An integrator equips the works fire brigades of refineries, tank farms and tunnels, and fits each machine to one site's hoses, radio and choice of water cannon. The crews need a remote-controlled tracked robot with a water cannon. It goes in where heat, smoke or collapse keeps people out, and drags its charged supply hoses behind it. It crosses kerbs and hoses, works in rain, spray and radiant heat, and must be able to drop its hoses on command and retreat. The site's fitters maintain it with ordinary tools.

| Need | Target or limit |
|---|---|
| Volume | 40 a year |
| Build cost | EUR 80,000, with tooling paid back in one year |
| Jet | 150 L/s at 9 bar; reach 80 m |
| On one hose | 50 L/s, at least 4 bar at the nozzle |
| Supply | three Storz B hoses on G3 inlets; at most 14 bar at the robot |
| Water pipework | rated for 16 bar |
| Cannon's seat | DN100 PN16: eight M16 on a 180 mm circle |
| Aim | 80° to each side; 20° below level to 75° above, at every bearing |
| Pull | 15 kN at walking pace |
| Speed on the level | 10 km/h |
| Slopes | 35° up, 25° across |
| Kerb | 150 mm |
| Endurance | 2 h at full power, then back at work within 15 min |
| Width, length | 1,800 mm, 2,900 mm |
| Mass ready for work | 2,300 kg |
| Electrical supply | 24 V |
| Radio range | 800 m |
| Safety stop | on the robot, by radio, and within 1 s of a lost link; ISO 13849 PL d |

# The design

**What the jet and the hoses ask**

At 9 bar water leaves at √(2 × 900,000 / 1,000) = 42 m/s, so 150 L/s pushes back with 6.4 kN. I plan for 2,000 kg, which weighs 19.6 kN. Holding a level jet takes a friction coefficient of 0.33. With the jet sideways at a height of 850 mm, the tipping moment is 5.4 kN·m against 19.6 × 0.64 = 12.5 kN·m. The robot can stand on its own brakes, without stabiliser legs, if each holds 220 N·m, which the supplier must confirm.

The pull is harder. 15 kN needs a grip of 0.77, before rolling drag. That calls for wide rubber tracks, and wet ground will decide the rest.

**Power**

15 kN at 4 km/h is 17 kW at the tracks, or about 24 kW at the source. A battery for two hours would hold 48 kWh, and refilling it in 15 minutes needs a charger of some 190 kW beside the fire. Diesel refills from a can. I take a 46.3 kW engine. At full power it burns about 46.3 × 0.25 / 0.84 = 14 L/h, and the fuel tank holds about 45 L. A suction pipe ends at the tank's middle, so that a slope uncovers it only when the tank is already low.

**Four short tracks**

Two rigid tracks would be cheaper by two motors, but on a kerb they bridge from its edge to one end. I use four pods, each rocking ±15° on its own pivot.

A mechanical drive would have to cross each pivot with chains or shafts; hoses cross it easily. Each pod therefore has a bought 175 cm³ radial-piston motor with a spring-applied brake. The 12-tooth sprocket moves 864 mm of track a turn, a pitch radius of 137.5 mm. Pull plus 2 kN of rolling drag needs 17,000 × 0.1375 / 4 = 584 N·m a motor; each gives 620 at 250 bar. At 230 rpm the speed is 11.9 km/h, but full pull comes only at a walking pace.

The pivot is a 60 mm stub axle of 42CrMo4 in bronze bushes. With half the robot on one track's outer edge, 9.8 kN acts 232 mm from the shoulder: 108 MPa. The rock stop is a 20 mm tang of S355, tapering from 90 mm at its root. I estimate 52 kN on it when a pod stands on its tip. The stress is highest where the tang is 58 mm wide: 52,000 × 34 / 11,200 = 158 MPa. Polyurethane buffers meet the tang first.

The pod plates are laser-cut and welded, and the hub is bored after welding, because heat would pull finished seats out of line. The idler draws back 65 mm and the outer plate's nose unscrews, so a fitter can change a track without taking the pod apart.

**Water through the hull**

Three inlets share the flow. The 133 × 4 stainless main carries it at 12 m/s, and its wall bears 27 MPa at 16 bar. I estimate 3.4 bar of losses up to the nozzle, so the inlets need about 12.4 bar. Each inlet has a bought breakaway coupling: an actuator frees the locking dogs, the adapter leaves with the hose, and a check valve shuts.

**Aiming without fighting the jet**

A cannon with two side-by-side swivels puts the jet beside the slew axis. An offset of only 100 mm would twist it with 640 N·m. I use a ball joint in the slew axis's plane, so the reaction passes through both axes.

Both axes have the same 16 N·m gearmotor on a self-locking worm, at about 40% efficiency. Slew gets 16 × 50 × 0.4 = 320 N·m. It needs some 40 for the barrel's weight on a side slope, plus seal drag. Pitch gets 160 N·m and needs an estimated 135 under flow, a thin margin. One crossed-roller bearing carries the turret; the jet's line passes at most 217 mm from it, which gives 1.4 kN·m.

The elbow is sand-cast in A356 with a core for the waterway. At 40 a year a pattern pays for itself and a die doesn't. Ball, cap and nozzle body are turned from 6061 and anodised.

A fixed nozzle gap would drop to a ninth of the pressure at 50 L/s, about 1 bar. The baffle therefore sits on disc springs: about 3 kN of preload and 300 N/mm, so it lifts 11 mm at the 6.3 kN of full flow. I estimate 4.9 bar on one hose. A toothed sleeve slides 40 mm to change from fog to jet.

**Hull and hood**

The hull is a folded tub of 12 mm S235, thick enough to take M12 threads directly. The hood is 2 mm sheet on a frame of 30 mm square tube. Pressed or moulded panels would need tools that 40 sets can't repay, so every panel is flat or faceted, laser-cut and folded where it needs it. Their edges need brushing by hand before paint.

The fan pushes air forward. Fresh air enters at the rear, away from the fire, passes the electrics and engine, and leaves by the front grille. An air wall round the cooler stops hot air from returning.

**Hoses, cables and stopping**

The front pods' hoses pass through the outrigger above the pivot and hang in a bight; the rear ones stand as an arch. Both flex as the pod rocks. The cannon's cable lies as a loose coil in a drum under the turret, so there is no slip ring to keep dry.

Stop button and radio stop receiver feed a two-channel safety relay with two contactors in series. Opening them centres the pumps, sets the brakes, halts the cannon and stops the engine. Radio and lamps stay live.

Each board is to get a 10 µF, 50 V ceramic capacitor right at its 5 V converter's input, to feed the converter's current pulses. Thermal vias under the actuator driver are to lead its heat to copper on the board's back. Neither is in the model yet.

**Assembly and service**

Hull first, then water main, pods, the electrics on the bulkhead, engine set, tanks and batteries, with the hood lowered over them. The cannon is built and pressure-tested on the bench, then bolted on. With the drum's two shells off, its flange bolts lift out. A roof hatch reaches the oil fillers and dipstick.

A sprocket or motor that works loose takes its pod's brake with it. The running gear's short screws therefore go in with medium thread locker, renewed whenever they are undone.

**Check against the brief**

- Jet of 150 L/s at 9 bar, 80 m reach, 4 bar on one hose: to be tested.
- Supply: Storz B and G3 met; about 12.4 of the 14 bar, to be tested.
- 16 bar: the main's plain wall met, 27 MPa against 304's yield of about 200; header and elbow to be calculated, the whole waterway to be pressure-tested.
- Cannon's seat: eight M16 on 180 mm, met; a cannon without a 100 mm sealing spigot needs gaskets above and below the seat plate.
- Aim: sideways met, 98° under control. Height is 28° below level to 88° above up to 70° of slew. Beyond that the controller holds the jet at 15° below level or higher, to clear the nose lamps, and so misses the 20° by 5°. At 80° and 20° below level the nearest lamp corner is 136 mm from the jet's axis and the sleeve's radius is 83 mm, so the lamps can stay; the controller's limit must be lowered to 20° up to 80° of slew. Pitching under full flow is to be tested.
- Pull: the motors' 620 N·m tops the 584 by 6%, on a guessed drag. Drag and grip are to be measured; a shortfall calls for larger motors or ballast.
- Speed: 11.9 km/h by calculation, to be tested.
- Slopes: across 25° the centre of mass could stand 640 / tan 25° = 1,370 mm high, above the roof, before it tips. Climbing 35° takes about 13 kN of the drive's 18. Grip and engine oil supply are to be tested on both.
- Kerb: to be tested.
- Endurance: about 3 h from a full tank on the level; consumption and refill time to be tested.
- Width 1,600 mm, length about 2,550 mm with the barrel level and the sleeve out: met.
- Mass: planned at 2,000 kg filled, not proven; the parts' masses are to be added up, and the robot to be weighed.
- 24 V: two 12 V batteries in series, met.
- Radio: units rated for 1,000 m, to be tested on site.
- Safety stop: the receiver opens 0.5 s after link loss, which leaves 0.5 s for the rest, to be timed; PL d to be validated.
- Dropping hoses: not shown; at 12.4 bar each coupling's dogs hold 7.5 kN, and its 1,200 N actuator may have to grow.
- Rain, spray, radiant heat: open; the heat on tracks, hoses and hood has to be worked out, then tested.
- Cost: not costed; parts and tooling have to be priced. Folded panels, the sand casting and one gearmotor type for both axes serve it.

Weak spots still open: the hull clears 250 mm, but the outriggers beside the tracks hang to 95 mm, where a 150 mm kerb met askew can catch them. They need skids, or the buyer must be asked whether square crossings will do. The breakaway coupling's size and release force need the supplier's confirmation.

design.py (build123d, millimetres) builds the pieces and their assembly, and ends with product, the parts list, where each made piece names the folder of its shop programs. Its other words: bodies: what moves as one, the first standing still; joins: how the copies of a body hold; joints: a tree, each at 0 in the pose drawn; stops: copies that meet at the end of a range; couples: gears, screws, belts and cables; followers: pushed along until they touch; springs: their two ends; cables: drawn only; order: each copy with the way it comes from, and how far; show: about six seconds of the product at work; pushed: stays until it is moved on; yearly: how many are made in a year; spec: the ratings, loads, sizes and flows of such a product; drives: what moves each axis; tools: tool points with their payload; tolerances: datums, sizes and fits that matter, by piece. Part 1 of 6:

FILE: design.py
"""Four-track diesel-hydraulic firefighting robot with a 150 L/s monitor.

x runs aft, z up; the left side is -y. Places are given for the right rear quarter and mirrored.
"""

import re
from math import acos, asin, atan2, copysign, cos, degrees, hypot, pi, radians, sin, sqrt, tan

from build123d import *


# ---------------------------------------------------------------- materials, fits and the parts list

STEEL, THIN, ALU, INOX = "mild steel S235", "steel DC01", "aluminium 6061-T6", "stainless steel 304"
BRONZE, STRONG, SHAFT = "phosphor bronze", "structural steel S355", "alloy steel 42CrMo4"  # the last as quenched and tempered bar
RED, BLACK, GREY, ZINC, BLACK_ZINC = "#c4161c paint", "#202124 paint", "#85888c paint", "zinc steel", "blackened steel"
RING_PRESS, WHEEL_PRESS = 0.012, 0.025  # a bearing's ring in a K7 seat or on an m5 journal; in a wheel's N7 seat
SEAM, SLIP = 0.05, 0.3  # between edges that are welded, a side; round a boss that is welded into a hole
CORNER_GAP, CORNER_SEAM = 0.4, 0.02  # between the flanges of one folded piece; between two pieces that are welded corner to corner
PITCH = {3: 0.5, 4: 0.7, 5: 0.8, 6: 1, 8: 1.25, 10: 1.5, 12: 1.75, 16: 2, 20: 2.5}
CLEAR = {3: 3.4, 4: 4.5, 5: 5.5, 6: 6.6, 8: 9, 10: 11, 12: 13.5, 16: 17.5}
PIECES, PLACES, SHAPES = {}, {}, {}
CUT = Mode.SUBTRACT


def made(name, shape, places, material, finish, **more):
    """Enters a piece that the shop makes, with the place of each copy."""
    PIECES[name] = {"folder": name.lower().replace(" ", "_"), "material": material, "finish": finish, **more}
    PLACES[name], SHAPES[name] = places, shape


def bought(name, shape, places, sold_as, finish, kg, material="steel", **more):
    """Enters a unit that is bought."""
    PIECES[name] = {"bought": sold_as, "finish": finish, "material": material, "grams": round(kg * 1000, 2), **more}
    PLACES[name], SHAPES[name] = places, shape


def standard(name, size, places, wet=False, finish=None):
    """Enters a standard screw, nut, washer or seal; what stands in the water is A2."""
    PIECES[name] = {"bought": size, **({"material": INOX} if wet else {})}
    if size.startswith("ISO"):
        PIECES[name]["finish"] = finish or ("stainless steel" if wet or size.split()[0] in ("ISO7380", "ISO10642", "ISO2338") else ZINC)
    PLACES[name], SHAPES[name] = places, lambda: make_standard(size)


def thread(d, start, end, male=False, pitch=None):
    return {"male": male, "d": d, "pitch": pitch or PITCH[d], "from": list(start), "to": list(end)}


def threads(places, d, depth):
    """The tapped holes of a piece, each running down from its place."""
    return [thread(d, p.position, (p * Pos(0, 0, -depth)).position) for p in places]


# ---------------------------------------------------------------- places

HOME = Location()
FLIP = Rot(180, 0, 0)
AFT, FORE, RIGHT, LEFT, UP, DOWN = (1, 0, 0), (-1, 0, 0), (0, 1, 0), (0, -1, 0), (0, 0, 1), (0, 0, -1)


def spot(origin, z=UP, x=None):
    """A place whose z axis points along z."""
    z = Vector(z).normalized()
    x = Vector(x or (AFT if abs(z.X) < 0.9 else RIGHT))
    return Plane(origin, x - z * x.dot(z), z).location


def mirrored(place, sx, sy):
    """The place on the other side or end, for a piece that is symmetric about its own xz plane."""
    plane = Plane(place)
    return Plane(*(Vector(v.X * sx, v.Y * sy, v.Z) for v in (plane.origin, plane.x_dir, plane.z_dir))).location


def both(*places):
    """Left, then right."""
    return [mirrored(p, 1, side) for side in (-1, 1) for p in places]


def on(places, *more):
    return [p * m for p in places for m in more]


def circle_of(d, count, z=0.0, start=0.0):
    return [Rot(0, 0, start + k * 360 / count) * Pos(d / 2, 0, z) for k in range(count)]


def grid(xs, ys, z=0.0):
    return [Pos(x, y, z) for x in xs for y in ys]


def pm(v):
    return (-v, v)


def within(place, places):
    """Places of the product, in the coordinates of the piece that stands at place."""
    return [place.inverse() * p for p in places]


# ---------------------------------------------------------------- features, used inside BuildPart

def outline(points):
    """A face from corners (x, y) or (x, y, radius)."""
    face = Face(Wire.make_polygon([Vector(p[0], p[1]) for p in points]))
    for x, y, r in (p for p in points if len(p) == 3):
        face = face.fillet_2d(r, [min(face.vertices(), key=lambda v: hypot(v.X - x, v.Y - y))])
    return face


def prism(shape, z0, z1, at=HOME, mode=Mode.ADD):
    """Extrudes a face, or a list of corners, from z0 to z1."""
    face = outline(shape) if isinstance(shape, list) else shape
    extrude(at * Pos(0, 0, z0) * face, z1 - z0, dir=Plane(at).z_dir, mode=mode)


SIDE_VIEW = Plane.XZ.location  # sketch in (x, z); its z is the product's -y
END_VIEW = Plane.YZ.location  # sketch in (y, z); its z is the product's x


def block(xs, ys, zs, r=0, at=HOME, mode=Mode.ADD):
    corners = [(xs[0], ys[0]), (xs[1], ys[0]), (xs[1], ys[1]), (xs[0], ys[1])]
    prism([(*c, r) if r else c for c in corners], *zs, at, mode)


def rod(d, z0, z1, at=(HOME,), mode=Mode.ADD):
    with Locations(*on(at, Pos(0, 0, (z0 + z1) / 2))):
        Cylinder(d / 2, abs(z1 - z0), mode=mode)


def drill(places, d, depth):
    """Holes that run down from their places."""
    rod(d, -depth, 0.5, places, CUT)


def tap(places, d, depth):
    """Blind threads; the core hole runs three pitches deeper."""
    drill(places, d, depth)
    drill(places, d - PITCH[d], depth + 3 * PITCH[d])


def turned(profile, at=HOME, mode=Mode.ADD):
    """Revolves a half section of (r, z) about z; (r, z, R) is reached on an arc, clockwise if R is positive."""
    with BuildSketch(Plane.XZ, mode=Mode.PRIVATE) as half:
        with BuildLine():
            for a, b in zip(profile, profile[1:] + profile[:1]):
                RadiusArc(a[:2], b[:2], b[2]) if len(b) == 3 else Line(a[:2], b)
        make_face()
    revolve(at * half.sketch.face(), Axis(at), mode=mode)


def ring(bore, outside, z0, z1, edge=0.0):
    """The half section of a ring, with its outer edges chamfered."""
    r, big = bore / 2, outside / 2
    rim = [(big - edge, z0), (big, z0 + edge), (big, z1 - edge), (big - edge, z1)] if edge else [(big, z0), (big, z1)]
    return [(r, z0), *rim, (r, z1)]


def hexagon(flats, z0, z1, at=HOME, mode=Mode.ADD):
    prism([(flats / sqrt(3) * cos(k * pi / 3), flats / sqrt(3) * sin(k * pi / 3)) for k in range(6)], z0, z1, at, mode)


def inset(points, by):
    """Moves each edge of a polygon inward by its own distance."""
    by = by if isinstance(by, (list, tuple)) else [by] * len(points)
    ends = list(zip(points, points[1:] + points[:1]))
    hand = 1 if sum(a[0] * b[1] - b[0] * a[1] for a, b in ends) > 0 else -1
    normals = [(-hand * (b[1] - a[1]) / (n := hypot(b[0] - a[0], b[1] - a[1])), hand * (b[0] - a[0]) / n) for a, b in ends]
    corners = []
    for k, p in enumerate(points):
        (ax, ay), (bx, by_), u, v = normals[k - 1], normals[k], by[k - 1], by[k]
        det = ax * by_ - ay * bx
        corners.append((p[0] + (u * by_ - v * ay) / det, p[1] + (v * ax - u * bx) / det))
    return corners


def folded(t, r, out, *faces, meets=(), lands=None, gap=SEAM, relief=0.5):
    """Folded sheet, t thick with inner radius r. Faces are the corners of its outer skin, and out points away from the first.

    Each further face is bent up from the first one before it that shares an edge. Other shared edges, those shared with
    the neighbours in meets, and those that stand on the plane lands are cut back to seams.
    """
    def edges(face):
        return list(zip(face, face[1:] + face[:1]))

    def normal(face):
        return sum((a.cross(b) for a, b in edges(face)), Vector()).normalized()

    def shared(face, other):
        return next(((k, (a - c).length < 0.01) for k, (a, b) in enumerate(edges(face)) for c, d in edges(other)
                     if min((a - c).length + (b - d).length, (a - d).length + (b - c).length) < 0.02), None)

    skins, parent = [[Vector(p) for p in face] for face in (*faces, *meets)], {}
    if normal(skins[0]).dot(Vector(out)) < 0:
        skins[0].reverse()
    for k in range(1, len(skins)):
        parent[k] = next((j for j in range(k) if shared(skins[j], skins[k])), None)
        if parent[k] is not None and shared(skins[parent[k]], skins[k])[1]:
            skins[k].reverse()
    normals, flats, solids = [normal(s) for s in skins], [], []

    def corner(j, k):
        """The angle between two faces, and whether the skin is the outside of the bend."""
        a, b = edges(skins[j])[shared(skins[j], skins[k])[0]]
        return acos(max(-1, min(1, normals[j].dot(normals[k])))), normals[k].dot(normals[j].cross(b - a)) < 0

    for j, skin in enumerate(skins[:len(faces)]):
        back = [gap] * len(skin)
        for k, (a, b) in enumerate(edges(skin)):
            if lands and max(abs(lands.to_local_coords(p).Z) for p in (a, b)) < 0.01:
                back[k] += t / tan(acos(abs(normals[j].dot(lands.z_dir))))
        for k, other in enumerate(skins):
            if k != j and (edge := shared(skin, other)):
                angle, convex = corner(j, k)
                bend = k < len(faces) and (parent.get(k) == j or parent.get(j) == k)
                back[edge[0]] = (t * convex + r * bend) * tan(angle / 2) + (0 if bend else CORNER_GAP if k < len(faces) else CORNER_SEAM) / 2
        plane = Plane(skin[0], z_dir=normals[j])
        flats.append([plane.from_local_coords(p) for p in inset([tuple(plane.to_local_coords(p))[:2] for p in skin], back)])
        solids.append(Solid.extrude(Face(Wire.make_polygon(flats[j])), normals[j] * -t))
    for k in range(1, len(faces)):
        j = parent[k]
        (a, b), (c, d) = edges(flats[j])[shared(skins[j], skins[k])[0]], edges(flats[k])[shared(skins[k], skins[j])[0]]
        angle, convex = corner(j, k)
        way, n = (b - a).normalized(), normals[j]
        bent = {shared(skins[j], skins[i])[0] for i in range(len(faces)) if parent.get(i) == j}
        beside = [(shared(skins[j], skins[k])[0] + step) % len(skins[j]) for step in (-1, 1)]
        acute = [max(0, (p - q).normalized().dot(way)) for p, q in (edges(skins[j])[i] for i in beside)]
        first, last = ((relief * t + 16 * lean) * (i in bent) for i, lean in zip(beside, acute))  # corner reliefs, with room for the punch
        a, b = a + way * max(first, (d - a).dot(way)), b + way * min(-last, (c - b).dot(way))
        axis = Axis(a + n * (-r - t if convex else r), n.cross(normals[k]))
        solids.append(Solid.revolve(Face(Wire.make_polygon([a, b, b - n * t, a - n * t])), degrees(angle), axis))
    add(solids[0].fuse(*solids[1:], tol=1e-4) if solids[1:] else solids[0])


def left_hand(shape):
    with BuildPart() as part:
        add(mirror(shape, Plane.XZ, mode=Mode.PRIVATE))
    return part.part


def across(a, b, half, half_b=None):
    """The face that runs across the robot between two points (x, z) of its side view."""
    return [(a[0], -half, a[1]), (a[0], half, a[1]), (b[0], half_b or half, b[1]), (b[0], -(half_b or half), b[1])]


def at_y(points, y):
    return [(p[0], y, p[1]) for p in points]


def tray(rim, runs, y_rim, y_top):
    """The faces of a shallow tray: its top lies inside the rim by a run at each edge. Inside corners are notched."""
    top, count = inset(rim, runs), len(rim)
    faces, rim3, top3 = [at_y(top, y_top)], [Vector(p) for p in at_y(rim, y_rim)], at_y(top, y_top)
    ways = [(rim3[(k + 1) % count] - rim3[k]).normalized() for k in range(count)]
    turns = [ways[k - 1].get_signed_angle(ways[k], Vector(RIGHT)) for k in range(count)]
    notch = [abs(y_top - y_rim) * tan(radians(abs(a)) / 2) + 1 if a * sum(turns) < 0 else 0 for a in turns]
    for k in range(count):
        j = (k + 1) % count
        faces.append([top3[k], top3[j], rim3[j] - ways[k] * notch[j], rim3[k] + ways[k] * notch[k]])
    return faces


def on_slope(a, b, x=None, z=None, y=0.0):
    """A place on the outer skin between two points (x, z), taken clockwise in the side view; its x runs from a to b."""
    share = (x - a[0]) / (b[0] - a[0]) if z is None else (z - a[1]) / (b[1] - a[1])
    dx, dz = b[0] - a[0], b[1] - a[1]
    return spot((a[0] + dx * share, y, a[1] + dz * share), (-dz, 0, dx), (dx, 0, dz))


# ---------------------------------------------------------------- standard parts

CAP_HEAD = {3: 5.5, 4: 7, 5: 8.5, 6: 10, 8: 13, 10: 16, 12: 18}
HEX_HEAD = {6: (10, 4), 8: (13, 5.3), 10: (16, 6.4), 12: (18, 7.5), 16: (24, 10)}
BUTTON_HEAD = {4: (7.6, 2.2), 5: (9.5, 2.75), 6: (10.5, 3.3), 8: (14, 4.4)}
CLINCH = {5: (6.4, 8.7, 2), 6: (8.7, 11, 4)}  # self-clinching nuts: hole, body and height
CLINCH_HOLE = CLINCH[6][0]


def make_standard(size):
    kind, (d, *rest) = size.split()[0], [float(v) for v in re.findall(r"[\d.]+", size.split()[1])]
    with BuildPart() as part:
        if kind in ("ISO4762", "ISO4017", "ISO7380", "ISO10642"):
            tip = min(0.6, 0.12 * d)
            shank = [(0, -rest[0]), (d / 2 - tip, -rest[0]), (d / 2, tip - rest[0])]
        if kind == "ISO4762":
            turned([*shank, (d / 2, 0), (CAP_HEAD[d] / 2, 0), (CAP_HEAD[d] / 2, 0.9 * d), (CAP_HEAD[d] / 2 - 0.09 * d, d), (0, d)])
            hexagon(0.8 * d, 0.45 * d, d, mode=CUT)
        elif kind == "ISO4017":
            turned([*shank, (d / 2, 0), (0, 0)])
            hexagon(HEX_HEAD[d][0], 0, HEX_HEAD[d][1])
        elif kind == "ISO7380":
            head, high = BUTTON_HEAD[d]
            turned([*shank, (d / 2, 0), (head / 2, 0), (head / 2, 0.15 * high), (0.2 * head, high, -0.6 * head), (0, high)])
            hexagon(0.55 * d, 0.4 * high, high, mode=CUT)
        elif kind == "ISO10642":
            turned([*shank, (d / 2, -0.62 * d), (1.12 * d, 0), (0, 0)])
            hexagon(0.65 * d, -0.44 * d, 0, mode=CUT)
        elif kind == "ISO4032":
            hexagon(HEX_HEAD[d][0], 0, 0.9 * d)
            rod(d, 0, d, mode=CUT)
        elif kind == "ROD":
            rod(d, -rest[0], 0)
        elif kind == "ISO7089":
            turned(ring(d + 1, 2 * d, 0, 2.5))
        elif kind == "NYLON":
            turned(ring(d + 0.3, 2 * d, 0, 1))
        elif kind == "CLINCH":
            hole, body, high = CLINCH[d]
            turned([(d / 2, -0.9), (hole / 2, -0.9), (hole / 2, 0), (body / 2, 0), (body / 2, high), (d / 2, high)])
        elif kind == "ISO2338":
            turned(ring(0, d, 0, rest[0], 0.1 * d))
        elif kind == "ORING":
            Torus((d + rest[0]) / 2, rest[0] / 2)
    return part.part


def make_ring(bore, outside, high, edge=0.0):
    with BuildPart() as part:
        turned(ring(bore, outside, 0, high, edge))
    return part.part


def bearing(name, number, bore, outside, width, places, kind=None, kg=None):
    """A sealed ball bearing as its two rings."""
    split = bore + 0.32 * (outside - bore)
    for side, shape in (("inner", lambda: make_ring(bore, split, width)), ("outer", lambda: make_ring(split + 0.1, outside, width, 0.3))):
        PIECES[f"{name} {side}"] = {"bought": f"BEARING {number}"}
        PLACES[f"{name} {side}"], SHAPES[f"{name} {side}"] = places, shape
        if kind:
            PIECES[f"{name} {side}"] = {"bought": f"{kind} ball bearing {number}-2RS, {bore} x {outside} x {width}", "material": "steel", "finish": "steel",
                                        "grams": round(kg * 500)}


# ---------------------------------------------------------------- track pods

PODS = {"front left": (-1, -1), "rear left": (1, -1), "front right": (-1, 1), "rear right": (1, 1)}
TRACK_Y, TRACK_W, LINKS, LINK_PITCH = 640, 250, 31, 72
CARCASS, LUG, HORN = 20, 16, 22  # steel cores and cords are drawn as rubber
SPROCKET, SPROCKET_R, SPROCKET_T, TEETH = (980, 228), 135, 20, 12
IDLER_R, ROLLER_R = 117, 64
IDLER = (274, LUG + CARCASS + IDLER_R)
ROLLERS = [(x, LUG + CARCASS + ROLLER_R) for x in (520, 735)]
PIVOT, ROCK = (600, 180), 15
PLATE_IN, PLATE_T = 66, 12  # from the middle of the track
PLATE_OUT = PLATE_IN + PLATE_T
AXLE_D, AXLE_TAP, WHEEL_HALF, TREAD, WHEEL_BEARING = 25, 26, 60, 36, (25, 52, 15)  # bearings 6205
HUB_D, HUB_ENDS, STUB_D, BUSH_D, BUSH_L, SEAL_L, THRUST_T = 92, (-104, 90), 60, 72, 44, 8, 3
# With half the robot on one pod's tip the stop bears 52 kN, which is 150 MPa at the tang's root
TANG_R, TANG_T, TANG_ROOT, TANG_TIP, TANG_ENDS = 89, 20, 90, 42, (-216, -46)
TANG_FOOT, TANG_FOOT_END = 106, -109  # the foot's width at its root, and its inboard end
PACK_PLAY = 1  # between a wheel's spacers and the plates; weld shrinkage and paint take half, the axle's bolts the rest
# With the idler drawn back and the nose cover off, the track has 57 more than it needs to lift its horns over idler, road wheels and outer plate.
IDLER_BACK, PLATE_NOSE_R, NOSE_BACK, NOSE_COVER_T = 65, 98, 46, 4
NOSE_SCREWS = [(x, IDLER[1] + z) for x in (275, 365) for z in pm(66)]
GREASE_HOLES, GREASE_DEEP = (6.8, 4.5), 66  # along the stub axle, and across it between the bushes
WEB_Y, WEB_T, WEB_HALF = 496, 20, 88  # the outrigger's end plate
MOTOR_PILOT, MOTOR_BOLTS, HUB_PILOT, HUB_BOLTS = 150, circle_of(204, 8, start=22.5), 80, circle_of(120, 6, start=30)
STUB_BOLTS, CAP_BOLTS = circle_of(110, 6), grid(pm(19), [0])
LUG_X, LUG_T, LUG_HALF, JACK_OUT, JACK_SPAN, SLIDE_NOSE = 404, 15, 45, 20, 26, 40
TIES, TIE = [(500, 215)], {"w": 60, "h": 40, "wall": 4, "r": 6}
MOTOR_COLLAR, RIB_T, TOOTH_HIGH = (152, 168, 48), 20, 16  # the collar's bore, outside and length
POD_REACH = Vector(SPROCKET[0] - PIVOT[0], 0, SPROCKET[1] - PIVOT[1])


def pod_spot(point, y=0.0, way=1):
    """A place on the right rear pod, y outboard of the track's middle; its z points outboard, or inboard if way is -1."""
    return spot((point[0], TRACK_Y + y, point[1]), (0, way, 0))


def pods(*places):
    return [mirrored(p, *hand) for hand in PODS.values() for p in places]


def each_side(points, y):
    return [pod_spot(p, way * y, way) for p in points for way in (1, -1)]


def wrap(circles, off=0.0):
    """The straight runs of a belt round circles (x, z, r), taken anticlockwise: start, end and heading."""
    runs = []
    for (ax, az, ar), (bx, bz, br) in zip(circles, circles[1:] + circles[:1]):
        heading = atan2(bz - az, bx - ax) + acos((br - ar) / hypot(bx - ax, bz - az)) - pi / 2
        out = Vector(sin(heading), -cos(heading))
        runs.append((Vector(ax, az) + out * (ar + off), Vector(bx, bz) + out * (br + off), heading))
    return runs


def belt_line(circles, off=0.0):
    runs, edges = wrap(circles, off), []
    for (a, b, heading), (c, _, _) in zip(runs, runs[1:] + runs[:1]):
        edges += [Edge.make_line(a, b), Edge.make_tangent_arc(b, (cos(heading), sin(heading), 0), c)]
    return edges


TRACK_WHEELS = [(*SPROCKET, SPROCKET_R), (*IDLER, IDLER_R), (*ROLLERS[1], ROLLER_R)]
CORDS = TEETH * LINK_PITCH / 2 / pi - SPROCKET_R  # the pitch line, outside the running face


def link_places(shift):
    """A place on the running face for each link, x along the track and z outward; a hole lies at the sprocket's crown."""
    edges = belt_line(TRACK_WHEELS, CORDS)
    total, places = sum(e.length for e in edges), []
    crown = total - (wrap(TRACK_WHEELS)[0][2] % (2 * pi) - pi / 2) * (SPROCKET_R + CORDS)
    for k in range(LINKS):
        run = (crown + (k + shift) * total / LINKS) % total
        for edge in edges:
            if run <= edge.length:
                break
            run -= edge.length
        p, way = edge @ (run / edge.length), edge % (run / edge.length)
        places.append(spot((p.X, 0, p.Y), (way.Y, 0, -way.X), (way.X, 0, way.Y)) * Pos(0, 0, -CORDS))
    return places


def make_track():
    half = TRACK_W / 2
    with BuildPart() as lug:
        foot = [(-34, 4), (6, 4), (30, 70), (26, half), (-18, half), (-14, 72)]
        crest = [(-27, 10), (0, 10), (23, 70), (20, half - 14), (-10, half - 14), (-7, 72)]
        add(Solid.make_loft([Wire.make_polygon([(x, y, z) for x, y in rim]) for rim, z in ((foot, CARCASS - 5), (crest, CARCASS + LUG))], True))
    with BuildPart() as horn:
        prism([(-17, 1), (17, 1), (9, -HORN), (-9, -HORN)], -9, 9, SIDE_VIEW)
    with BuildPart() as part:
        prism(Face(Wire(belt_line(TRACK_WHEELS, CARCASS))), -half, half, SIDE_VIEW)
        prism(Face(Wire(belt_line(TRACK_WHEELS))), -half, half, SIDE_VIEW, CUT)
        add([p * lug.part for p in link_places(0.25) + on(link_places(0.75), Rot(0, 0, 180))])
        add([p * horn.part for p in on(link_places(0.5), *grid([0], pm(24)))])
        prism(Face(Wire(belt_line(TRACK_WHEELS, CARCASS + LUG))), -TRACK_W, TRACK_W, SIDE_VIEW, Mode.INTERSECT)
        with Locations(*on(link_places(0), Pos(0, 0, 7))):  # pockets for the sprocket's teeth
            Box(42, SPROCKET_T + 6, 24, mode=CUT)
    return part.part


def make_sprocket():
    with BuildPart() as part:
        rod(2 * SPROCKET_R, -SPROCKET_T / 2, SPROCKET_T / 2)
        for place in circle_of(0, TEETH):
            prism([(SPROCKET_R - 6, -20), (SPROCKET_R + TOOTH_HIGH, -8, 5), (SPROCKET_R + TOOTH_HIGH, 8, 5), (SPROCKET_R - 6, 20)], *pm(SPROCKET_T / 2), place)
        drill([Pos(0, 0, SPROCKET_T / 2)], HUB_PILOT + 0.4, SPROCKET_T)
        drill(on(HUB_BOLTS, Pos(0, 0, SPROCKET_T / 2)), CLEAR[12], SPROCKET_T)
    return part.part


def wheel_bore():
    """Two seats for 6205 bearings, from the top down."""
    seat, inner = (WHEEL_BEARING[1] - WHEEL_PRESS) / 2, WHEEL_HALF - WHEEL_BEARING[2]
    top = [(seat + 1, WHEEL_HALF), (seat, WHEEL_HALF - 1), (seat, inner), (22, inner)]
    return top + [(r, -z) for r, z in reversed(top)]


def make_road_wheel():
    """Two treads that straddle the track's horns"""
    side = [(ROLLER_R - 2, -WHEEL_HALF), (ROLLER_R, 2 - WHEEL_HALF), (ROLLER_R, -TREAD), (ROLLER_R - HORN - 3, -TREAD)]
    with BuildPart() as part:
        turned(side + [(r, -z) for r, z in reversed(side)] + wheel_bore())
    return part.part


IDLER_HUB_D, IDLER_T, IDLER_RIM, IDLER_HOLE = 76, 12, 12, 22


def make_idler_hub():
    with BuildPart() as part:
        turned(ring(0, IDLER_HUB_D, -WHEEL_HALF, WHEEL_HALF, 1.5)[1:-1] + wheel_bore())
    return part.part


def make_idler_disc():
    """One of two dished discs, whose treads straddle the track's horns as the road wheels' do"""
    web, dish, bore = TREAD + IDLER_T, IDLER_R - IDLER_RIM, (IDLER_HUB_D + SLIP) / 2
    with BuildPart() as part:
        turned(ring(2 * bore, 2 * IDLER_R, TREAD, WHEEL_HALF, 2)[:-1] + [(dish, WHEEL_HALF), (dish - 6, web), (bore, web)])
        drill(circle_of(140, 6, web), IDLER_HOLE, IDLER_T)
    return part.part


def make_axle():
    end, collar, r = PLATE_OUT - 1, WHEEL_HALF - WHEEL_BEARING[2], AXLE_D / 2
    side = [(0, -end), (r - 1, -end), (r, 1 - end), (r, -collar), (15.5, -collar)]
    with BuildPart() as part:
        turned(side + [(r, -z) for r, z in reversed(side)])
        tap([Pos(0, 0, end), FLIP * Pos(0, 0, end)], 12, AXLE_TAP)
    return part.part


def make_axle_spacer():
    return make_ring(AXLE_D + 0.3, 33, PLATE_IN - WHEEL_HALF - PACK_PLAY / 2, 0.5)


def pod_outline(nose_back=0):
    return Face(Wire(belt_line([(*SPROCKET, 125), (IDLER[0] + nose_back, IDLER[1], PLATE_NOSE_R), (*ROLLERS[1], 42)])))


def pod_plate(nose_back=0):
    """What both side plates have: the idler's slot, the road wheels' slots and the hub's hole."""
    half, slot = PLATE_T / 2, AXLE_D + 0.4
    prism(pod_outline(nose_back), -half, half, SIDE_VIEW)
    block((IDLER[0] - 140, IDLER[0] + IDLER_BACK + slot / 2), (IDLER[1] - slot / 2, IDLER[1] + slot / 2), pm(half), 12, SIDE_VIEW, CUT)
    for x, z in ROLLERS:
        block((x - slot / 2, x + slot / 2), (z - 70, z), pm(half), 0, SIDE_VIEW, CUT)
        drill([spot((x, half, z), RIGHT)], slot, PLATE_T)
    drill([spot((PIVOT[0], half, PIVOT[1]), RIGHT)], HUB_D + SLIP, PLATE_T)


def tang_slot(wide, over):
    z = PIVOT[1] + over
    block([PIVOT[0] + x for x in pm((wide + SLIP) / 2)], [z + h for h in pm((TANG_T + SLIP) / 2)], pm(PLATE_T), at=SIDE_VIEW, mode=CUT)


def make_inner_plate():
    motor = spot((SPROCKET[0], PLATE_T / 2, SPROCKET[1]), RIGHT)
    with BuildPart() as part:
        pod_plate()
        drill([motor], MOTOR_PILOT + 0.4, PLATE_T)
        drill(on([motor], *MOTOR_BOLTS), 12, PLATE_T)
        tang_slot(TANG_ROOT, TANG_R)
        tang_slot(TANG_FOOT, TANG_R - TANG_T)
    return part.part


def make_outer_plate():
    with BuildPart() as part:
        pod_plate(NOSE_BACK)
        tang_slot(TANG_TIP, TANG_R - TANG_T)
        drill([spot((x, PLATE_T / 2, z), RIGHT) for x, z in NOSE_SCREWS], 8, PLATE_T)
        prism([(925, 40), (880, 228, 150), (895, 400), (1150, 400), (1150, 40)], -PLATE_T, PLATE_T, SIDE_VIEW, CUT)
    return part.part


def make_nose_cover():
    """The outer plate's round nose, which comes off with the slide to let the track's horns pass."""
    (x, z), neck, pad = IDLER, 27, LUG_HALF + 2
    half = [(x - 36, neck, 26), (x + 9, neck, 4), (x + 9, pad, 4), (LUG_X - 20, pad, 4), (LUG_X - 20, 300), (1200, 300)]
    with BuildPart() as part:
        prism(pod_outline(), *pm(NOSE_COVER_T / 2), SIDE_VIEW)
        prism([(p[0], z + hand * p[1], *p[2:]) for hand in (1, -1) for p in half[::hand]], *pm(NOSE_COVER_T), SIDE_VIEW, CUT)
        drill([spot((x, NOSE_COVER_T / 2, z), RIGHT) for x, z in NOSE_SCREWS], CLEAR[8], NOSE_COVER_T)
    return part.part


def make_motor_collar():
    """Stiffens the inner plate round the motor's nose, and hands its load to the rib"""
    return make_ring(*MOTOR_COLLAR)


def make_motor_rib():
    """A web between the side plates, from the hub to the motor's collar; it is cut away for the sprocket's teeth"""
    end, teeth, neck = POD_REACH.length - MOTOR_COLLAR[1] / 2, POD_REACH.length - SPROCKET_R - TOOTH_HIGH - 18, MOTOR_COLLAR[2] - PLATE_IN
    with BuildPart() as part:
        prism([(HUB_D / 2, -PLATE_IN), (end, -PLATE_IN), (end, neck), (teeth, neck, 30), (teeth, PLATE_IN), (HUB_D / 2, PLATE_IN)], *pm(RIB_T / 2), SIDE_VIEW)
    return part.part


def make_pod_hub():
    """Bored through in one pass once it is welded into its plates; a stepped mandrel sets the bushes' depth."""
    (a, b), seat = HUB_ENDS, BUSH_D / 2
    with BuildPart() as part:
        turned(ring(0, HUB_D, a, b, 1)[1:-1] + [(seat + 1, b), (seat, b - 1), (seat, a + 1), (seat + 1, a)])
    return part.part


def make_pivot_bush():
    """Pressing closes its bore by 0.07, which leaves 0.13 of play; the hub is filled with grease through the stub axle."""
    return make_ring(STUB_D + 0.06, BUSH_D + 0.09, BUSH_L, 1)


def make_thrust_washer():
    return make_ring(STUB_D + 0.5, 84, THRUST_T)


STUB_FLANGE = 20
STUB_SHOULDER = TRACK_Y + HUB_ENDS[0] - THRUST_T - WEB_Y
STUB_END = TRACK_Y + HUB_ENDS[1] + THRUST_T + 0.2 - WEB_Y


def make_stub_axle():
    r = STUB_D / 2 - 0.07
    with BuildPart() as part:
        turned([(0, -12), (r - 1, -12), (r, -11), (r, 0), (67, 0), (68, 1), (68, STUB_FLANGE - 1), (67, STUB_FLANGE), (42, STUB_FLANGE),
                (42, STUB_SHOULDER), (r, STUB_SHOULDER), (r, STUB_END - 3), (r - 1.5, STUB_END), (0, STUB_END)])
        drill(on(STUB_BOLTS, Pos(0, 0, STUB_FLANGE)), CLEAR[12], STUB_FLANGE)
        tap(on(CAP_BOLTS, Pos(0, 0, STUB_END)), 12, 24)
        drill([Pos(0, 0, STUB_END)], GREASE_HOLES[0], GREASE_DEEP)
        drill([spot((0, r, STUB_END - GREASE_DEEP + 5), RIGHT)], GREASE_HOLES[1], 2 * r + 1)
    return part.part


def make_pivot_cap():
    with BuildPart() as part:
        rod(84, 0, PLATE_T)
        drill(on(CAP_BOLTS, Pos(0, 0, PLATE_T)), CLEAR[12], PLATE_T)
        drill([Pos(0, 0, PLATE_T)], 8, PLATE_T)
    return part.part


def make_grease_nipple():
    with BuildPart() as part:
        turned([(0, -6), (4, -6), (4, 0), (2.4, 0), (2.4, 7), (3.25, 8), (2.2, 11), (0, 11)])
        hexagon(9, 0, 3)
    return part.part


def tang_plate(half):
    """x runs outboard from the track's middle."""
    with BuildPart() as part:
        prism(half + [(p[0], -p[1], *p[2:]) for p in reversed(half)], *pm(TANG_T / 2))
    return part.part


def make_tang():
    """Welded into the inner plate and onto its foot; it ends short of the track's horns."""
    (end, heel), tip, root = TANG_ENDS, TANG_TIP / 2, TANG_ROOT / 2
    return tang_plate([(heel, root), (-PLATE_OUT - 6, root), (WEB_Y - TRACK_Y + 6, tip), (end, tip, 5)])


def make_tang_foot():
    """Carries the tang's load into both side plates, 26 under the horns of the top run, which is set to sag 10"""
    tip, root = TANG_TIP / 2, TANG_FOOT / 2
    return tang_plate([(PLATE_OUT + 4, tip), (PLATE_IN - 6, tip), (TANG_ENDS[1], root), (-PLATE_OUT - 6, root), (TANG_FOOT_END, root - 11)])


def make_pod_tie():
    with BuildPart() as part:
        block(pm(TIE["w"] / 2), pm(TIE["h"] / 2), pm(PLATE_IN), TIE["r"])
        block(pm(TIE["w"] / 2 - TIE["wall"]), pm(TIE["h"] / 2 - TIE["wall"]), pm(PLATE_IN), TIE["r"] - TIE["wall"], mode=CUT)
    return part.part


SHROUD_R, SHROUD_T, SHROUD_W, SHROUD_TAIL = 119, 4, 130, 100


def make_motor_shroud():
    """A strip rolled round the motor's outer half, with a flat tail under it."""
    with BuildPart() as part:
        rod(2 * (SHROUD_R + SHROUD_T), -SHROUD_W / 2, SHROUD_W / 2, [SIDE_VIEW])
        rod(2 * SHROUD_R, -SHROUD_W / 2, SHROUD_W / 2, [SIDE_VIEW], CUT)
        prism([(0, -200), (0, 0), (200, 200 * tan(radians(60))), (-200, 400), (-200, -200)], -SHROUD_W, SHROUD_W, SIDE_VIEW, CUT)
        block((-SHROUD_TAIL, 0), pm(SHROUD_W / 2), (-SHROUD_R - SHROUD_T, -SHROUD_R))
    return part.part


def make_tension_lug():
    with BuildPart() as part:
        prism([(0, -LUG_HALF), (38, -LUG_HALF, 6), (38, LUG_HALF, 6), (0, LUG_HALF)], 0, LUG_T)
        drill(grid([JACK_OUT], pm(JACK_SPAN), LUG_T), 12, LUG_T)
    return part.part


SLIDE_T, SLIDE_PAD = 15, {"w": 20, "h": 15}


def make_idler_slide():
    """Holds the axle's end; the heads of two jack screws push on the pad that is welded onto it."""
    neck = SLIDE_NOSE - SLIDE_PAD["h"] - 4
    with BuildPart() as part:
        prism([(-25, -25, 24), (neck, -25, 7), (neck, -LUG_HALF), (SLIDE_NOSE, -LUG_HALF), (SLIDE_NOSE, LUG_HALF), (neck, LUG_HALF), (neck, 25, 7),
               (-25, 25, 24)], 0, SLIDE_T)
        drill([Pos(0, 0, SLIDE_T)], CLEAR[12], SLIDE_T)
    return part.part


def make_slide_pad():
    with BuildPart() as part:
        block(pm(SLIDE_PAD["h"] / 2), pm(LUG_HALF), pm(SLIDE_PAD["w"] / 2))
    return part.part


MOTOR_FLANGE, MOTOR_L = 18, 150
# Elbow fittings on the motor's case: end x, distance from the axle, distance inboard, hose
MOTOR_PORTS = [(-70, 104, 134, 22), (-70, 104, 102, 22), (-60, 98, 72, 14), (-60, 98, 50, 10)]


def make_wheel_motor(hand):
    """The flange lies on z = 0 and the case runs inboard; hand is 1 on the robot's left and -1 on its right."""
    with BuildPart() as part:
        turned([(0, 0), (50, 0), (50, -48), (MOTOR_PILOT / 2, -48), (MOTOR_PILOT / 2, 0), (115, 0), (115, MOTOR_FLANGE), (86, MOTOR_FLANGE), (86, 112),
                (89, 112), (89, MOTOR_L - 14), (76, MOTOR_L - 6), (46, MOTOR_L - 6), (44, MOTOR_L), (0, MOTOR_L)])
        drill(on(MOTOR_BOLTS, Pos(0, 0, MOTOR_FLANGE)), CLEAR[12], MOTOR_FLANGE)
        rod(14, MOTOR_L - 12, MOTOR_L - 1, circle_of(122, 8))
        for _, high, inboard, hose in MOTOR_PORTS:
            block(pm(hose / 2 + 3), sorted((hand * 80, hand * (high + hose / 2 + 3))), (inboard - hose / 2 - 3, inboard + hose / 2 + 3), 2)
            rod(hose - 4, 2, hose / 2 + 3, [spot((0, hand * high, inboard), FORE)], CUT)
    return part.part


def port_threads(hand):
    return [thread(hose - 4, (-hose / 2 - 3, hand * high, inboard), (-2, hand * high, inboard), pitch=1.5 if hose > 10 else 1)
            for _, high, inboard, hose in MOTOR_PORTS]


def make_hose_end(hose, length):
    """A swivel nut and crimped ferrule; z runs from the elbow's face toward the hose."""
    with BuildPart() as part:
        rod(hose - 4, -10 if hose > 20 else -hose / 2, 0)
        hexagon(hose + 2, 0, 16)
        rod(hose - 4, 16, 22)
        rod(hose + 4, 22, length)
    return part.part


def make_motor_hub():
    reach = PLATE_OUT - SPROCKET_T / 2
    with BuildPart() as part:
        turned([(0, 0), (49.9, 0), (49.9, -49), (74, -49), (74, -reach), (HUB_PILOT / 2, -reach), (HUB_PILOT / 2, -reach - 14),
                (HUB_PILOT / 2 - 2, -reach - 16), (0, -reach - 16)])
        rod(12, -reach, -49, HUB_BOLTS, CUT)
    return part.part


# The guards' folds rise toward the robot's ends; each lies at a height over x = 0 and a distance from the middle of the robot.
GUARD_T, GUARD_RISE, GUARD_Y, BAND_Y, CREST_Y, FLANGE_Y = 4, 0.09, 776, 800, 786, 570
STEP_Z, BAND_Z = 210, 243
GUARDS = {
    "front": dict(end=-1, crest=386, tip=[(923, 119), (736, 66)], step=(330, 873), band=(250, 866), inner=[(114, 314), (109, 363)], outer=[(837, 351)],
                  top=(143, 672), lip=45,
                  posts=[(837, 255), (866, 130), (424, 220)]),
    "rear": dict(end=1, crest=374, tip=[(574, 84), (454, 76)], step=(346, 880), band=(323, 950), inner=[], outer=[(1090, 408)], top=(490, 1040), lip=-45,
                 posts=[(404, 218), (479, 112), (759, 240)])}
GUARDS["front"]["spare"], GUARDS["rear"]["spare"] = GUARDS["rear"]["posts"][1:2], GUARDS["front"]["posts"][1:2]
POST_L, POST_TAP = GUARD_Y - GUARD_T - TRACK_Y - PLATE_OUT, 24


def guard(which):
    g = GUARDS[which]

    def fold(x, y, z):
        return (g["end"] * x, y, z + GUARD_RISE * x)

    def band(x, z):
        return (g["end"] * x, BAND_Y + (CREST_Y - BAND_Y) * (z - GUARD_RISE * x - BAND_Z) / (g["crest"] - BAND_Z), z)

    step, low, top = ([fold(x, y, z) for x in g[key]] for key, y, z in (("step", GUARD_Y, STEP_Z), ("band", BAND_Y, BAND_Z), ("top", CREST_Y, g["crest"])))
    edge, lead = [fold(x, FLANGE_Y, g["crest"]) for x in g["top"]], g["top"][g["lip"] > 0]
    folded(GUARD_T, GUARD_T, RIGHT,
           [*step, *((g["end"] * x, GUARD_Y, z) for x, z in g["tip"])], [*step, *low[::-1]],
           [*low, *(band(*p) for p in g["outer"]), *top[::-1], *(band(*p) for p in g["inner"][::-1])], [*top, *edge[::-1]],
           [fold(lead, CREST_Y, g["crest"]), fold(lead, FLANGE_Y, g["crest"]), *(fold(lead + g["lip"], y, g["crest"] - 30) for y in (FLANGE_Y, CREST_Y - 16))])
    drill([spot((g["end"] * x, GUARD_Y, z), RIGHT) for x, z in g["posts"]], CLEAR[12], GUARD_T)


def make_front_right_guard():
    with BuildPart() as part:
        guard("front")
    return part.part


def make_rear_right_guard():
    with BuildPart() as part:
        guard("rear")
    return part.part


def make_front_left_guard():
    return left_hand(make_front_right_guard())


def make_rear_left_guard():
    return left_hand(make_rear_right_guard())


def make_guard_post():
    with BuildPart() as part:
        turned(ring(0, 28, 0, POST_L, 1))
        tap([Pos(0, 0, POST_L)], 12, POST_TAP)
    return part.part


def make_spare_boss():
    """Each pod has one for the lower post of the other end's guard."""
    return make_ring(CLEAR[12], 28, 10, 1)


def posts(y, key="posts"):
    return [mirrored(pod_spot(p, y), *hand) for name, hand in PODS.items() for p in GUARDS[name.split()[0]][key]]


WHEELS = [IDLER, *ROLLERS]
MOTOR_AT, STUB_AT = pod_spot(SPROCKET, -PLATE_OUT, -1), pod_spot(PIVOT, WEB_Y - TRACK_Y)
# The front motors' ports lie on top and point to the pivot. The rear motors are turned a quarter, so that their hoses rise straight into the hood
MOTORS = {(end, hand): mirrored(MOTOR_AT * Rot(0, 0, -90 * (end > 0)), end, hand) for end, hand in PODS.values()}
LUGS = [spot((LUG_X, TRACK_Y + way * PLATE_OUT, IDLER[1]), AFT, (0, way, 0)) for way in (1, -1)]
JACKS = on(LUGS, *grid([JACK_OUT], pm(JACK_SPAN)))
HUB_MOUTHS = [pod_spot(PIVOT, HUB_ENDS[1]), pod_spot(PIVOT, HUB_ENDS[0], -1)]
WHEEL_MOTOR = "radial-piston hydraulic wheel motor 175 cm3, 250 bar, 280 at most, with spring-applied disc brake, face seal and speed pickup"

bought("Track", make_track, pods(Pos(0, TRACK_Y, 0)), "rubber track belt 250 x 72 x 31 with steel cores and cords", "#3a3a3a rubber", 45, "rubber NR")
made("Inner plate", make_inner_plate, pods(Pos(0, TRACK_Y - PLATE_IN - PLATE_T / 2, 0)), STRONG, BLACK)
made("Outer plate", make_outer_plate, pods(Pos(0, TRACK_Y + PLATE_IN + PLATE_T / 2, 0)), STEEL, BLACK)
made("Pod hub", make_pod_hub, pods(pod_spot(PIVOT)), STEEL, BLACK)
made("Pod tie", make_pod_tie, pods(*(pod_spot(p) for p in TIES)), STEEL, BLACK)
made("Motor collar", make_motor_collar, pods(pod_spot(SPROCKET, -PLATE_IN)), STRONG, BLACK)
made("Motor rib", make_motor_rib, pods(spot(pod_spot(PIVOT).position, RIGHT, tuple(POD_REACH))), STRONG, BLACK)
made("Tang", make_tang, pods(Pos(PIVOT[0], TRACK_Y, PIVOT[1] + TANG_R) * Rot(0, 0, 90)), STRONG, BLACK)
made("Tang foot", make_tang_foot, on(PLACES["Tang"], Pos(0, 0, -TANG_T)), STRONG, BLACK)
made("Nose cover", make_nose_cover, pods(Pos(0, TRACK_Y + PLATE_OUT + NOSE_COVER_T / 2, 0)), STEEL, BLACK)
standard("Nose cover screw", "ISO7380 M8x16", pods(*(pod_spot(p, PLATE_OUT + NOSE_COVER_T) for p in NOSE_SCREWS)), finish=BLACK_ZINC)
made("Spare boss", make_spare_boss, posts(PLATE_OUT, "spare"), STEEL, BLACK)
made("Motor shroud", make_motor_shroud, pods(Pos(SPROCKET[0], TRACK_Y - PLATE_OUT - SHROUD_W / 2, SPROCKET[1])), STEEL, BLACK)
made("Tension lug", make_tension_lug, pods(*LUGS), STEEL, BLACK, threads=threads(grid([JACK_OUT], pm(JACK_SPAN), LUG_T), 12, LUG_T))
made("Guard post", make_guard_post, posts(PLATE_OUT), STEEL, BLACK)
made("Pivot bush", make_pivot_bush, pods(*on(HUB_MOUTHS, Pos(0, 0, -SEAL_L - BUSH_L))), BRONZE, "bronze")
bought("Pivot seal", lambda: make_ring(STUB_D, BUSH_D + 0.1, SEAL_L - 1, 0.5), pods(*on(HUB_MOUTHS, Pos(0, 0, -SEAL_L))), "rotary lip seal 60 x 72 x 7",
       "black rubber", 0.02, "rubber NBR")
made("Thrust washer", make_thrust_washer, pods(*HUB_MOUTHS), BRONZE, "bronze")
made("Stub axle", make_stub_axle, pods(STUB_AT), SHAFT, "blackened steel")
standard("Stub bolt", "ISO4762 M12x40", pods(*on([STUB_AT * Pos(0, 0, STUB_FLANGE)], *STUB_BOLTS)))
made("Pivot cap", make_pivot_cap, pods(STUB_AT * Pos(0, 0, STUB_END)), STEEL, ZINC)
standard("Pivot cap bolt", "ISO4762 M12x30", pods(*on([STUB_AT * Pos(0, 0, STUB_END + PLATE_T)], *CAP_BOLTS)))
bought("Grease nipple", make_grease_nipple, pods(STUB_AT * Pos(0, 0, STUB_END + PLATE_T)), "grease nipple DIN 71412 A, M8", ZINC, 0.005,
       threads=[thread(8, (0, 0, 0), (0, 0, -6), True)])
bought("Wheel motor A", lambda: make_wheel_motor(1), list(MOTORS.values())[:2], WHEEL_MOTOR, BLACK, 27, threads=port_threads(1))
bought("Wheel motor B", lambda: make_wheel_motor(-1), list(MOTORS.values())[2:], WHEEL_MOTOR, BLACK, 27, threads=port_threads(-1))
for label, ports in (("Pressure", MOTOR_PORTS[:2]), ("Drain", MOTOR_PORTS[2:3]), ("Brake", MOTOR_PORTS[3:])):
    end, _, _, hose = ports[0]
    bought(f"{label} hose end", lambda hose=hose, length=-end - hose / 2 - 3: make_hose_end(hose, length),
           [motor * spot((-hose / 2 - 3, -hand * high, inboard), FORE) for (_, hand), motor in MOTORS.items() for _, high, inboard, _ in ports],
           f"hydraulic hose end for a hose of {hose} outside", ZINC, hose ** 2 / 2500,
           threads=[thread(hose - 4, (0, 0, 0), (0, 0, -10 if hose > 20 else -hose / 2), True, 1.5 if hose > 10 else 1)])
bought("Motor hub", make_motor_hub, pods(MOTOR_AT), WHEEL_MOTOR, BLACK, 7, threads=threads(on(HUB_BOLTS, Pos(0, 0, SPROCKET_T / 2 - PLATE_OUT) * FLIP), 12, 19))
standard("Motor bolt", "ISO4762 M12x30", pods(*on([MOTOR_AT * Pos(0, 0, MOTOR_FLANGE)], *MOTOR_BOLTS)))
made("Sprocket", make_sprocket, pods(pod_spot(SPROCKET)), SHAFT, BLACK)
standard("Sprocket bolt", "ISO4017 M12x35", pods(*on([pod_spot(SPROCKET, SPROCKET_T / 2)], *HUB_BOLTS)))
made("Idler hub", make_idler_hub, pods(pod_spot(IDLER)), STEEL, BLACK)
made("Idler disc", make_idler_disc, pods(*each_side([IDLER], 0)), STEEL, BLACK)
made("Road wheel", make_road_wheel, pods(*(pod_spot(p) for p in ROLLERS)), "steel C45", BLACK)
made("Axle", make_axle, pods(*(pod_spot(p) for p in WHEELS)), SHAFT, "blackened steel")
bearing("Wheel bearing", 6205, *WHEEL_BEARING, pods(*each_side(WHEELS, WHEEL_HALF - WHEEL_BEARING[2])))
made("Axle spacer", make_axle_spacer, pods(*each_side(WHEELS, WHEEL_HALF)), STEEL, ZINC)
bought("Axle washer", lambda: make_ring(CLEAR[12], 44, 4), pods(*each_side(ROLLERS, PLATE_OUT)), "large washer DIN 440, 13.5 x 44 x 4", BLACK_ZINC, 0.04)
standard("Axle bolt", "ISO4017 M12x25", pods(*each_side(ROLLERS, PLATE_OUT + 4)), finish=BLACK_ZINC)
made("Idler slide", make_idler_slide, pods(*each_side([IDLER], PLATE_OUT)), STEEL, ZINC)
made("Slide pad", make_slide_pad, on(PLACES["Idler slide"], Pos(SLIDE_NOSE - SLIDE_PAD["h"] / 2, 0, SLIDE_T + SLIDE_PAD["w"] / 2)), STEEL, ZINC)
standard("Idler bolt", "ISO4762 M12x35", pods(*each_side([IDLER], PLATE_OUT + SLIDE_T)))
standard("Jack screw", "ISO4017 M12x120", pods(*on(JACKS, Pos(0, 0, IDLER[0] + SLIDE_NOSE + HEX_HEAD[12][1] - LUG_X) * FLIP)))
standard("Jack nut", "ISO4032 M12", pods(*on(JACKS, Pos(0, 0, LUG_T))))

made("Front left guard", make_front_left_guard, [HOME], STEEL, RED)
made("Rear left guard", make_rear_left_guard, [HOME], STEEL, RED)
made("Front right guard", make_front_right_guard, [HOME], STEEL, RED)
made("Rear right guard", make_rear_right_guard, [HOME], STEEL, RED)
standard("Guard washer", "ISO7089 M12", posts(GUARD_Y - TRACK_Y))
standard("Guard bolt", "ISO4017 M12x25", posts(GUARD_Y - TRACK_Y + 2.5))


# ---------------------------------------------------------------- hull

BELLY_Z, FLOOR_Z, HULL_HALF, FLOOR_HALF, HULL_T, HULL_R = 250, 436, 310, 502, 12, 20
HULL_X = (-690, 745)
NOSE_T, NOSE_R, NOSE_FOOT, NOSE_TIP, DECK_END = 8, 12, (-920, BELLY_Z), (-939, FLOOR_Z), (-590, 534)
MONITOR_AT = Pos(-737, 0, 536)
PEDESTAL, PEDESTAL_HIGH = [(-872, -125), (-872, 125), (DECK_END[0], 235), (DECK_END[0], -235)], 92
BORE, SPIGOT_D, FLANGE_D, FLANGE_BOLTS = 90, 100, 220, circle_of(180, 8, start=22.5)  # DN100 PN16
NOSE_CAMERA = spot((PEDESTAL[0][0], 0, 484), FORE, UP)
FEED_WAY, FEED_HOLE = Pos(0, -93, 0), 13  # the monitor's cable passes between two bolts
BUFFER_L, BUFFER_Y, BUFFER_Z = 35, 448, PIVOT[1] + round(TANG_R * cos(radians(ROCK)))
# What is bolted to the hull under the hood
SILL_BOLTS = [Pos(x, 488, FLOOR_Z) for x in (-430, 100, 620)]
ENGINE_AT, MOUNT_HIGH = Pos(0, 0, 540), 56
ENGINE_MOUNTS = [Pos(x, 360, FLOOR_Z) for x in (-190, 280)]
COOLER_AT, COOLER_HOLES = Pos(-425, 0, FLOOR_Z), grid(pm(24), pm(348))
COOLER_HALF, WALL_T = (38, 290), 3
WALL_X = COOLER_AT.position.X - COOLER_HALF[0] - WALL_T / 2  # the middle of the air wall, on the cooler's face
TANK_AT, TANK_HALF, TANK_W = Pos(65, 384, FLOOR_Z), 365, 168
TANK_HOLES = grid(pm(TANK_HALF + 26), (-40, 64))
VALVE_AT, VALVE_HOLES = Pos(610, 400, FLOOR_Z), grid(pm(55), pm(54))
MAIN_Y, MAIN_Z, MAIN_D = 205, 345, 133
BULKHEAD_TOP, BULKHEAD_X = 960, HULL_X[1] + HULL_T
HEADER_BOLTS = grid(pm(68), pm(68))
# Ways for the front pods' hoses and for the looms, each lined with edge trim: its place in the middle of the plate, and its size
CHEEK_WAY_AT, CHEEK_WAY = (416, 353), (100, 108)
FLOOR_WAY_AT, FLOOR_WAY = Pos(0, 421, FLOOR_Z - HULL_T / 2), (220, 90)
LOOM_WAY_AT, LOOM_WAY = Pos(HULL_X[1] + HULL_T / 2, 0, 722) * END_VIEW, (260, 56)
WAY_R, TRIM_T, TRIM_LIP = 20, 3, 1.5
SIDE_BLOCK_AT, SIDE_BLOCK, SIDE_BLOCK_HOLES = spot((-712, HULL_HALF, 352), RIGHT, UP), (80, 25, 40), grid(pm(24), [0])
TIE_AT, TIE_HOLES = Pos(-525, 0, FLOOR_Z), grid(pm(35), (*pm(346), *pm(378)))


def ahead_of_bulkhead(y, z):
    return spot((HULL_X[1], y, z), FORE, UP)


def behind_bulkhead(y, z):
    return spot((BULKHEAD_X, y, z), AFT, UP)


HEADER_FLANGES = [behind_bulkhead(y, MAIN_Z) for y in pm(MAIN_Y)]
TRAY_AT, TRAY_HOLES = behind_bulkhead(0, 450), grid((100, 220), pm(268))
CONTROL_AT, FUSES_AT, RADIO_AT = behind_bulkhead(-185, 830), behind_bulkhead(10, 830), behind_bulkhead(195, 830)
AIR_FILTER_AT, OIL_FILTER_AT, RELAY_AT = ahead_of_bulkhead(-90, 885), ahead_of_bulkhead(215, 760), ahead_of_bulkhead(200, 900)
WING_Y, WING_Z = 435, (800, 1025)  # on the bulkhead's right, for stop receiver and gas detector
RECEIVER_AT, GAS_AT, EARTH_AT = behind_bulkhead(372, 972), behind_bulkhead(372, 856), behind_bulkhead(290, 830)
CONTACTORS, CONTACTOR_HOLES = [behind_bulkhead(y, 722) for y in (180, 264)], grid([0], pm(27))
AIR_FILTER_HOLES = grid(pm(52), pm(192))
BOX_HALF, BOX_WALL, BOX_R, BOX_HIGH, LID_T = 75, 4, 8, 70, 3
BOX_HOLES, BOARD_HOLES, UNIT_HOLES, SMALL_HOLES = grid(pm(48), pm(63.5)), grid(pm(62), pm(50)), grid(pm(55), pm(62)), grid([0], pm(42))


def way_through(size, at):
    block(pm(size[0] / 2), pm(size[1] / 2), pm(HULL_T), WAY_R, at, CUT)


def make_edge_trim(size):
    """A rubber U that grips the edge of a way all round."""
    with BuildPart() as part:
        for grow, depth in ((TRIM_LIP, (-HULL_T / 2 - 2, -HULL_T / 2)), (0.2, pm(HULL_T / 2)), (TRIM_LIP, (HULL_T / 2, HULL_T / 2 + 2))):
            block(*(pm(side / 2 + grow) for side in size), depth, WAY_R + grow)
        block(*(pm(side / 2 - TRIM_T) for side in size), pm(HULL_T), WAY_R - TRIM_T, mode=CUT)
    return part.part


def make_hull_tub():
    (a, b), floor = HULL_X, FLOOR_Z - HULL_T
    faces = [across((a, BELLY_Z), (b, BELLY_Z), HULL_HALF)]
    for hand in (1, -1):
        faces += [at_y([(a, BELLY_Z), (b, BELLY_Z), (b, floor), (a, floor)], hand * HULL_HALF),
                  [(x, hand * y, floor) for x, y in ((a, HULL_HALF), (b, HULL_HALF), (b, FLOOR_HALF), (a + 16, FLOOR_HALF), (a, FLOOR_HALF - 16))]]
    with BuildPart() as part:
        folded(HULL_T, HULL_R, DOWN, *faces, gap=0)
        drill(both(*SILL_BOLTS, *on([TANK_AT], *TANK_HOLES), *on([VALVE_AT], *VALVE_HOLES)) + on([COOLER_AT], *COOLER_HOLES), 8, HULL_T)
        drill(both(*ENGINE_MOUNTS) + on([TIE_AT], *TIE_HOLES), 12, HULL_T)
        drill([Pos(x, 0, BELLY_Z + HULL_T) for x in (-500, 100, 620)], 40, HULL_T)  # drains, and the way to the sump's plug
        for place in both(FLOOR_WAY_AT):
            way_through(FLOOR_WAY, place)
    return part.part


def make_nose_side():
    with BuildPart() as part:
        prism([(HULL_X[0], BELLY_Z), NOSE_FOOT, (*NOSE_TIP, NOSE_R + NOSE_T), DECK_END, (DECK_END[0], FLOOR_Z + 1), (HULL_X[0], FLOOR_Z + 1)], -HULL_T / 2,
              HULL_T / 2, SIDE_VIEW)
        drill(on([Pos(0, HULL_T / 2 - HULL_HALF, 0) * SIDE_BLOCK_AT], *SIDE_BLOCK_HOLES), 8, HULL_T)
    return part.part


def make_side_block():
    """The plated block on each side of the nose; its thread for a lashing eye"""
    long, wide, high = SIDE_BLOCK
    with BuildPart() as part:
        block(pm(long / 2), pm(wide / 2), (0, high))
        drill(on(SIDE_BLOCK_HOLES, Pos(0, 0, high)), CLEAR[8], high)
        tap([Pos(0, 0, high)], 12, 22)
    return part.part


def make_nose_deck():
    half, slope = HULL_HALF - HULL_T, (DECK_END[1] - NOSE_TIP[1]) / (DECK_END[0] - NOSE_TIP[0])
    opening = [(x, y, NOSE_TIP[1] + slope * (x - NOSE_TIP[0])) for x, y in inset(PEDESTAL, [-2.3, -1, 0, -1])]
    deck = across(NOSE_TIP, DECK_END, half)
    with BuildPart() as part:
        folded(NOSE_T, NOSE_R, UP, [*deck[:3], *(opening[k] for k in (2, 1, 0, 3)), deck[3]], across(NOSE_FOOT, NOSE_TIP, half), gap=0)
    return part.part


def make_chin_plate():
    with BuildPart() as part:
        block((NOSE_FOOT[0] + NOSE_T + 0.1, HULL_X[0]), pm(HULL_HALF - HULL_T), (BELLY_Z, BELLY_Z + HULL_T))
    return part.part
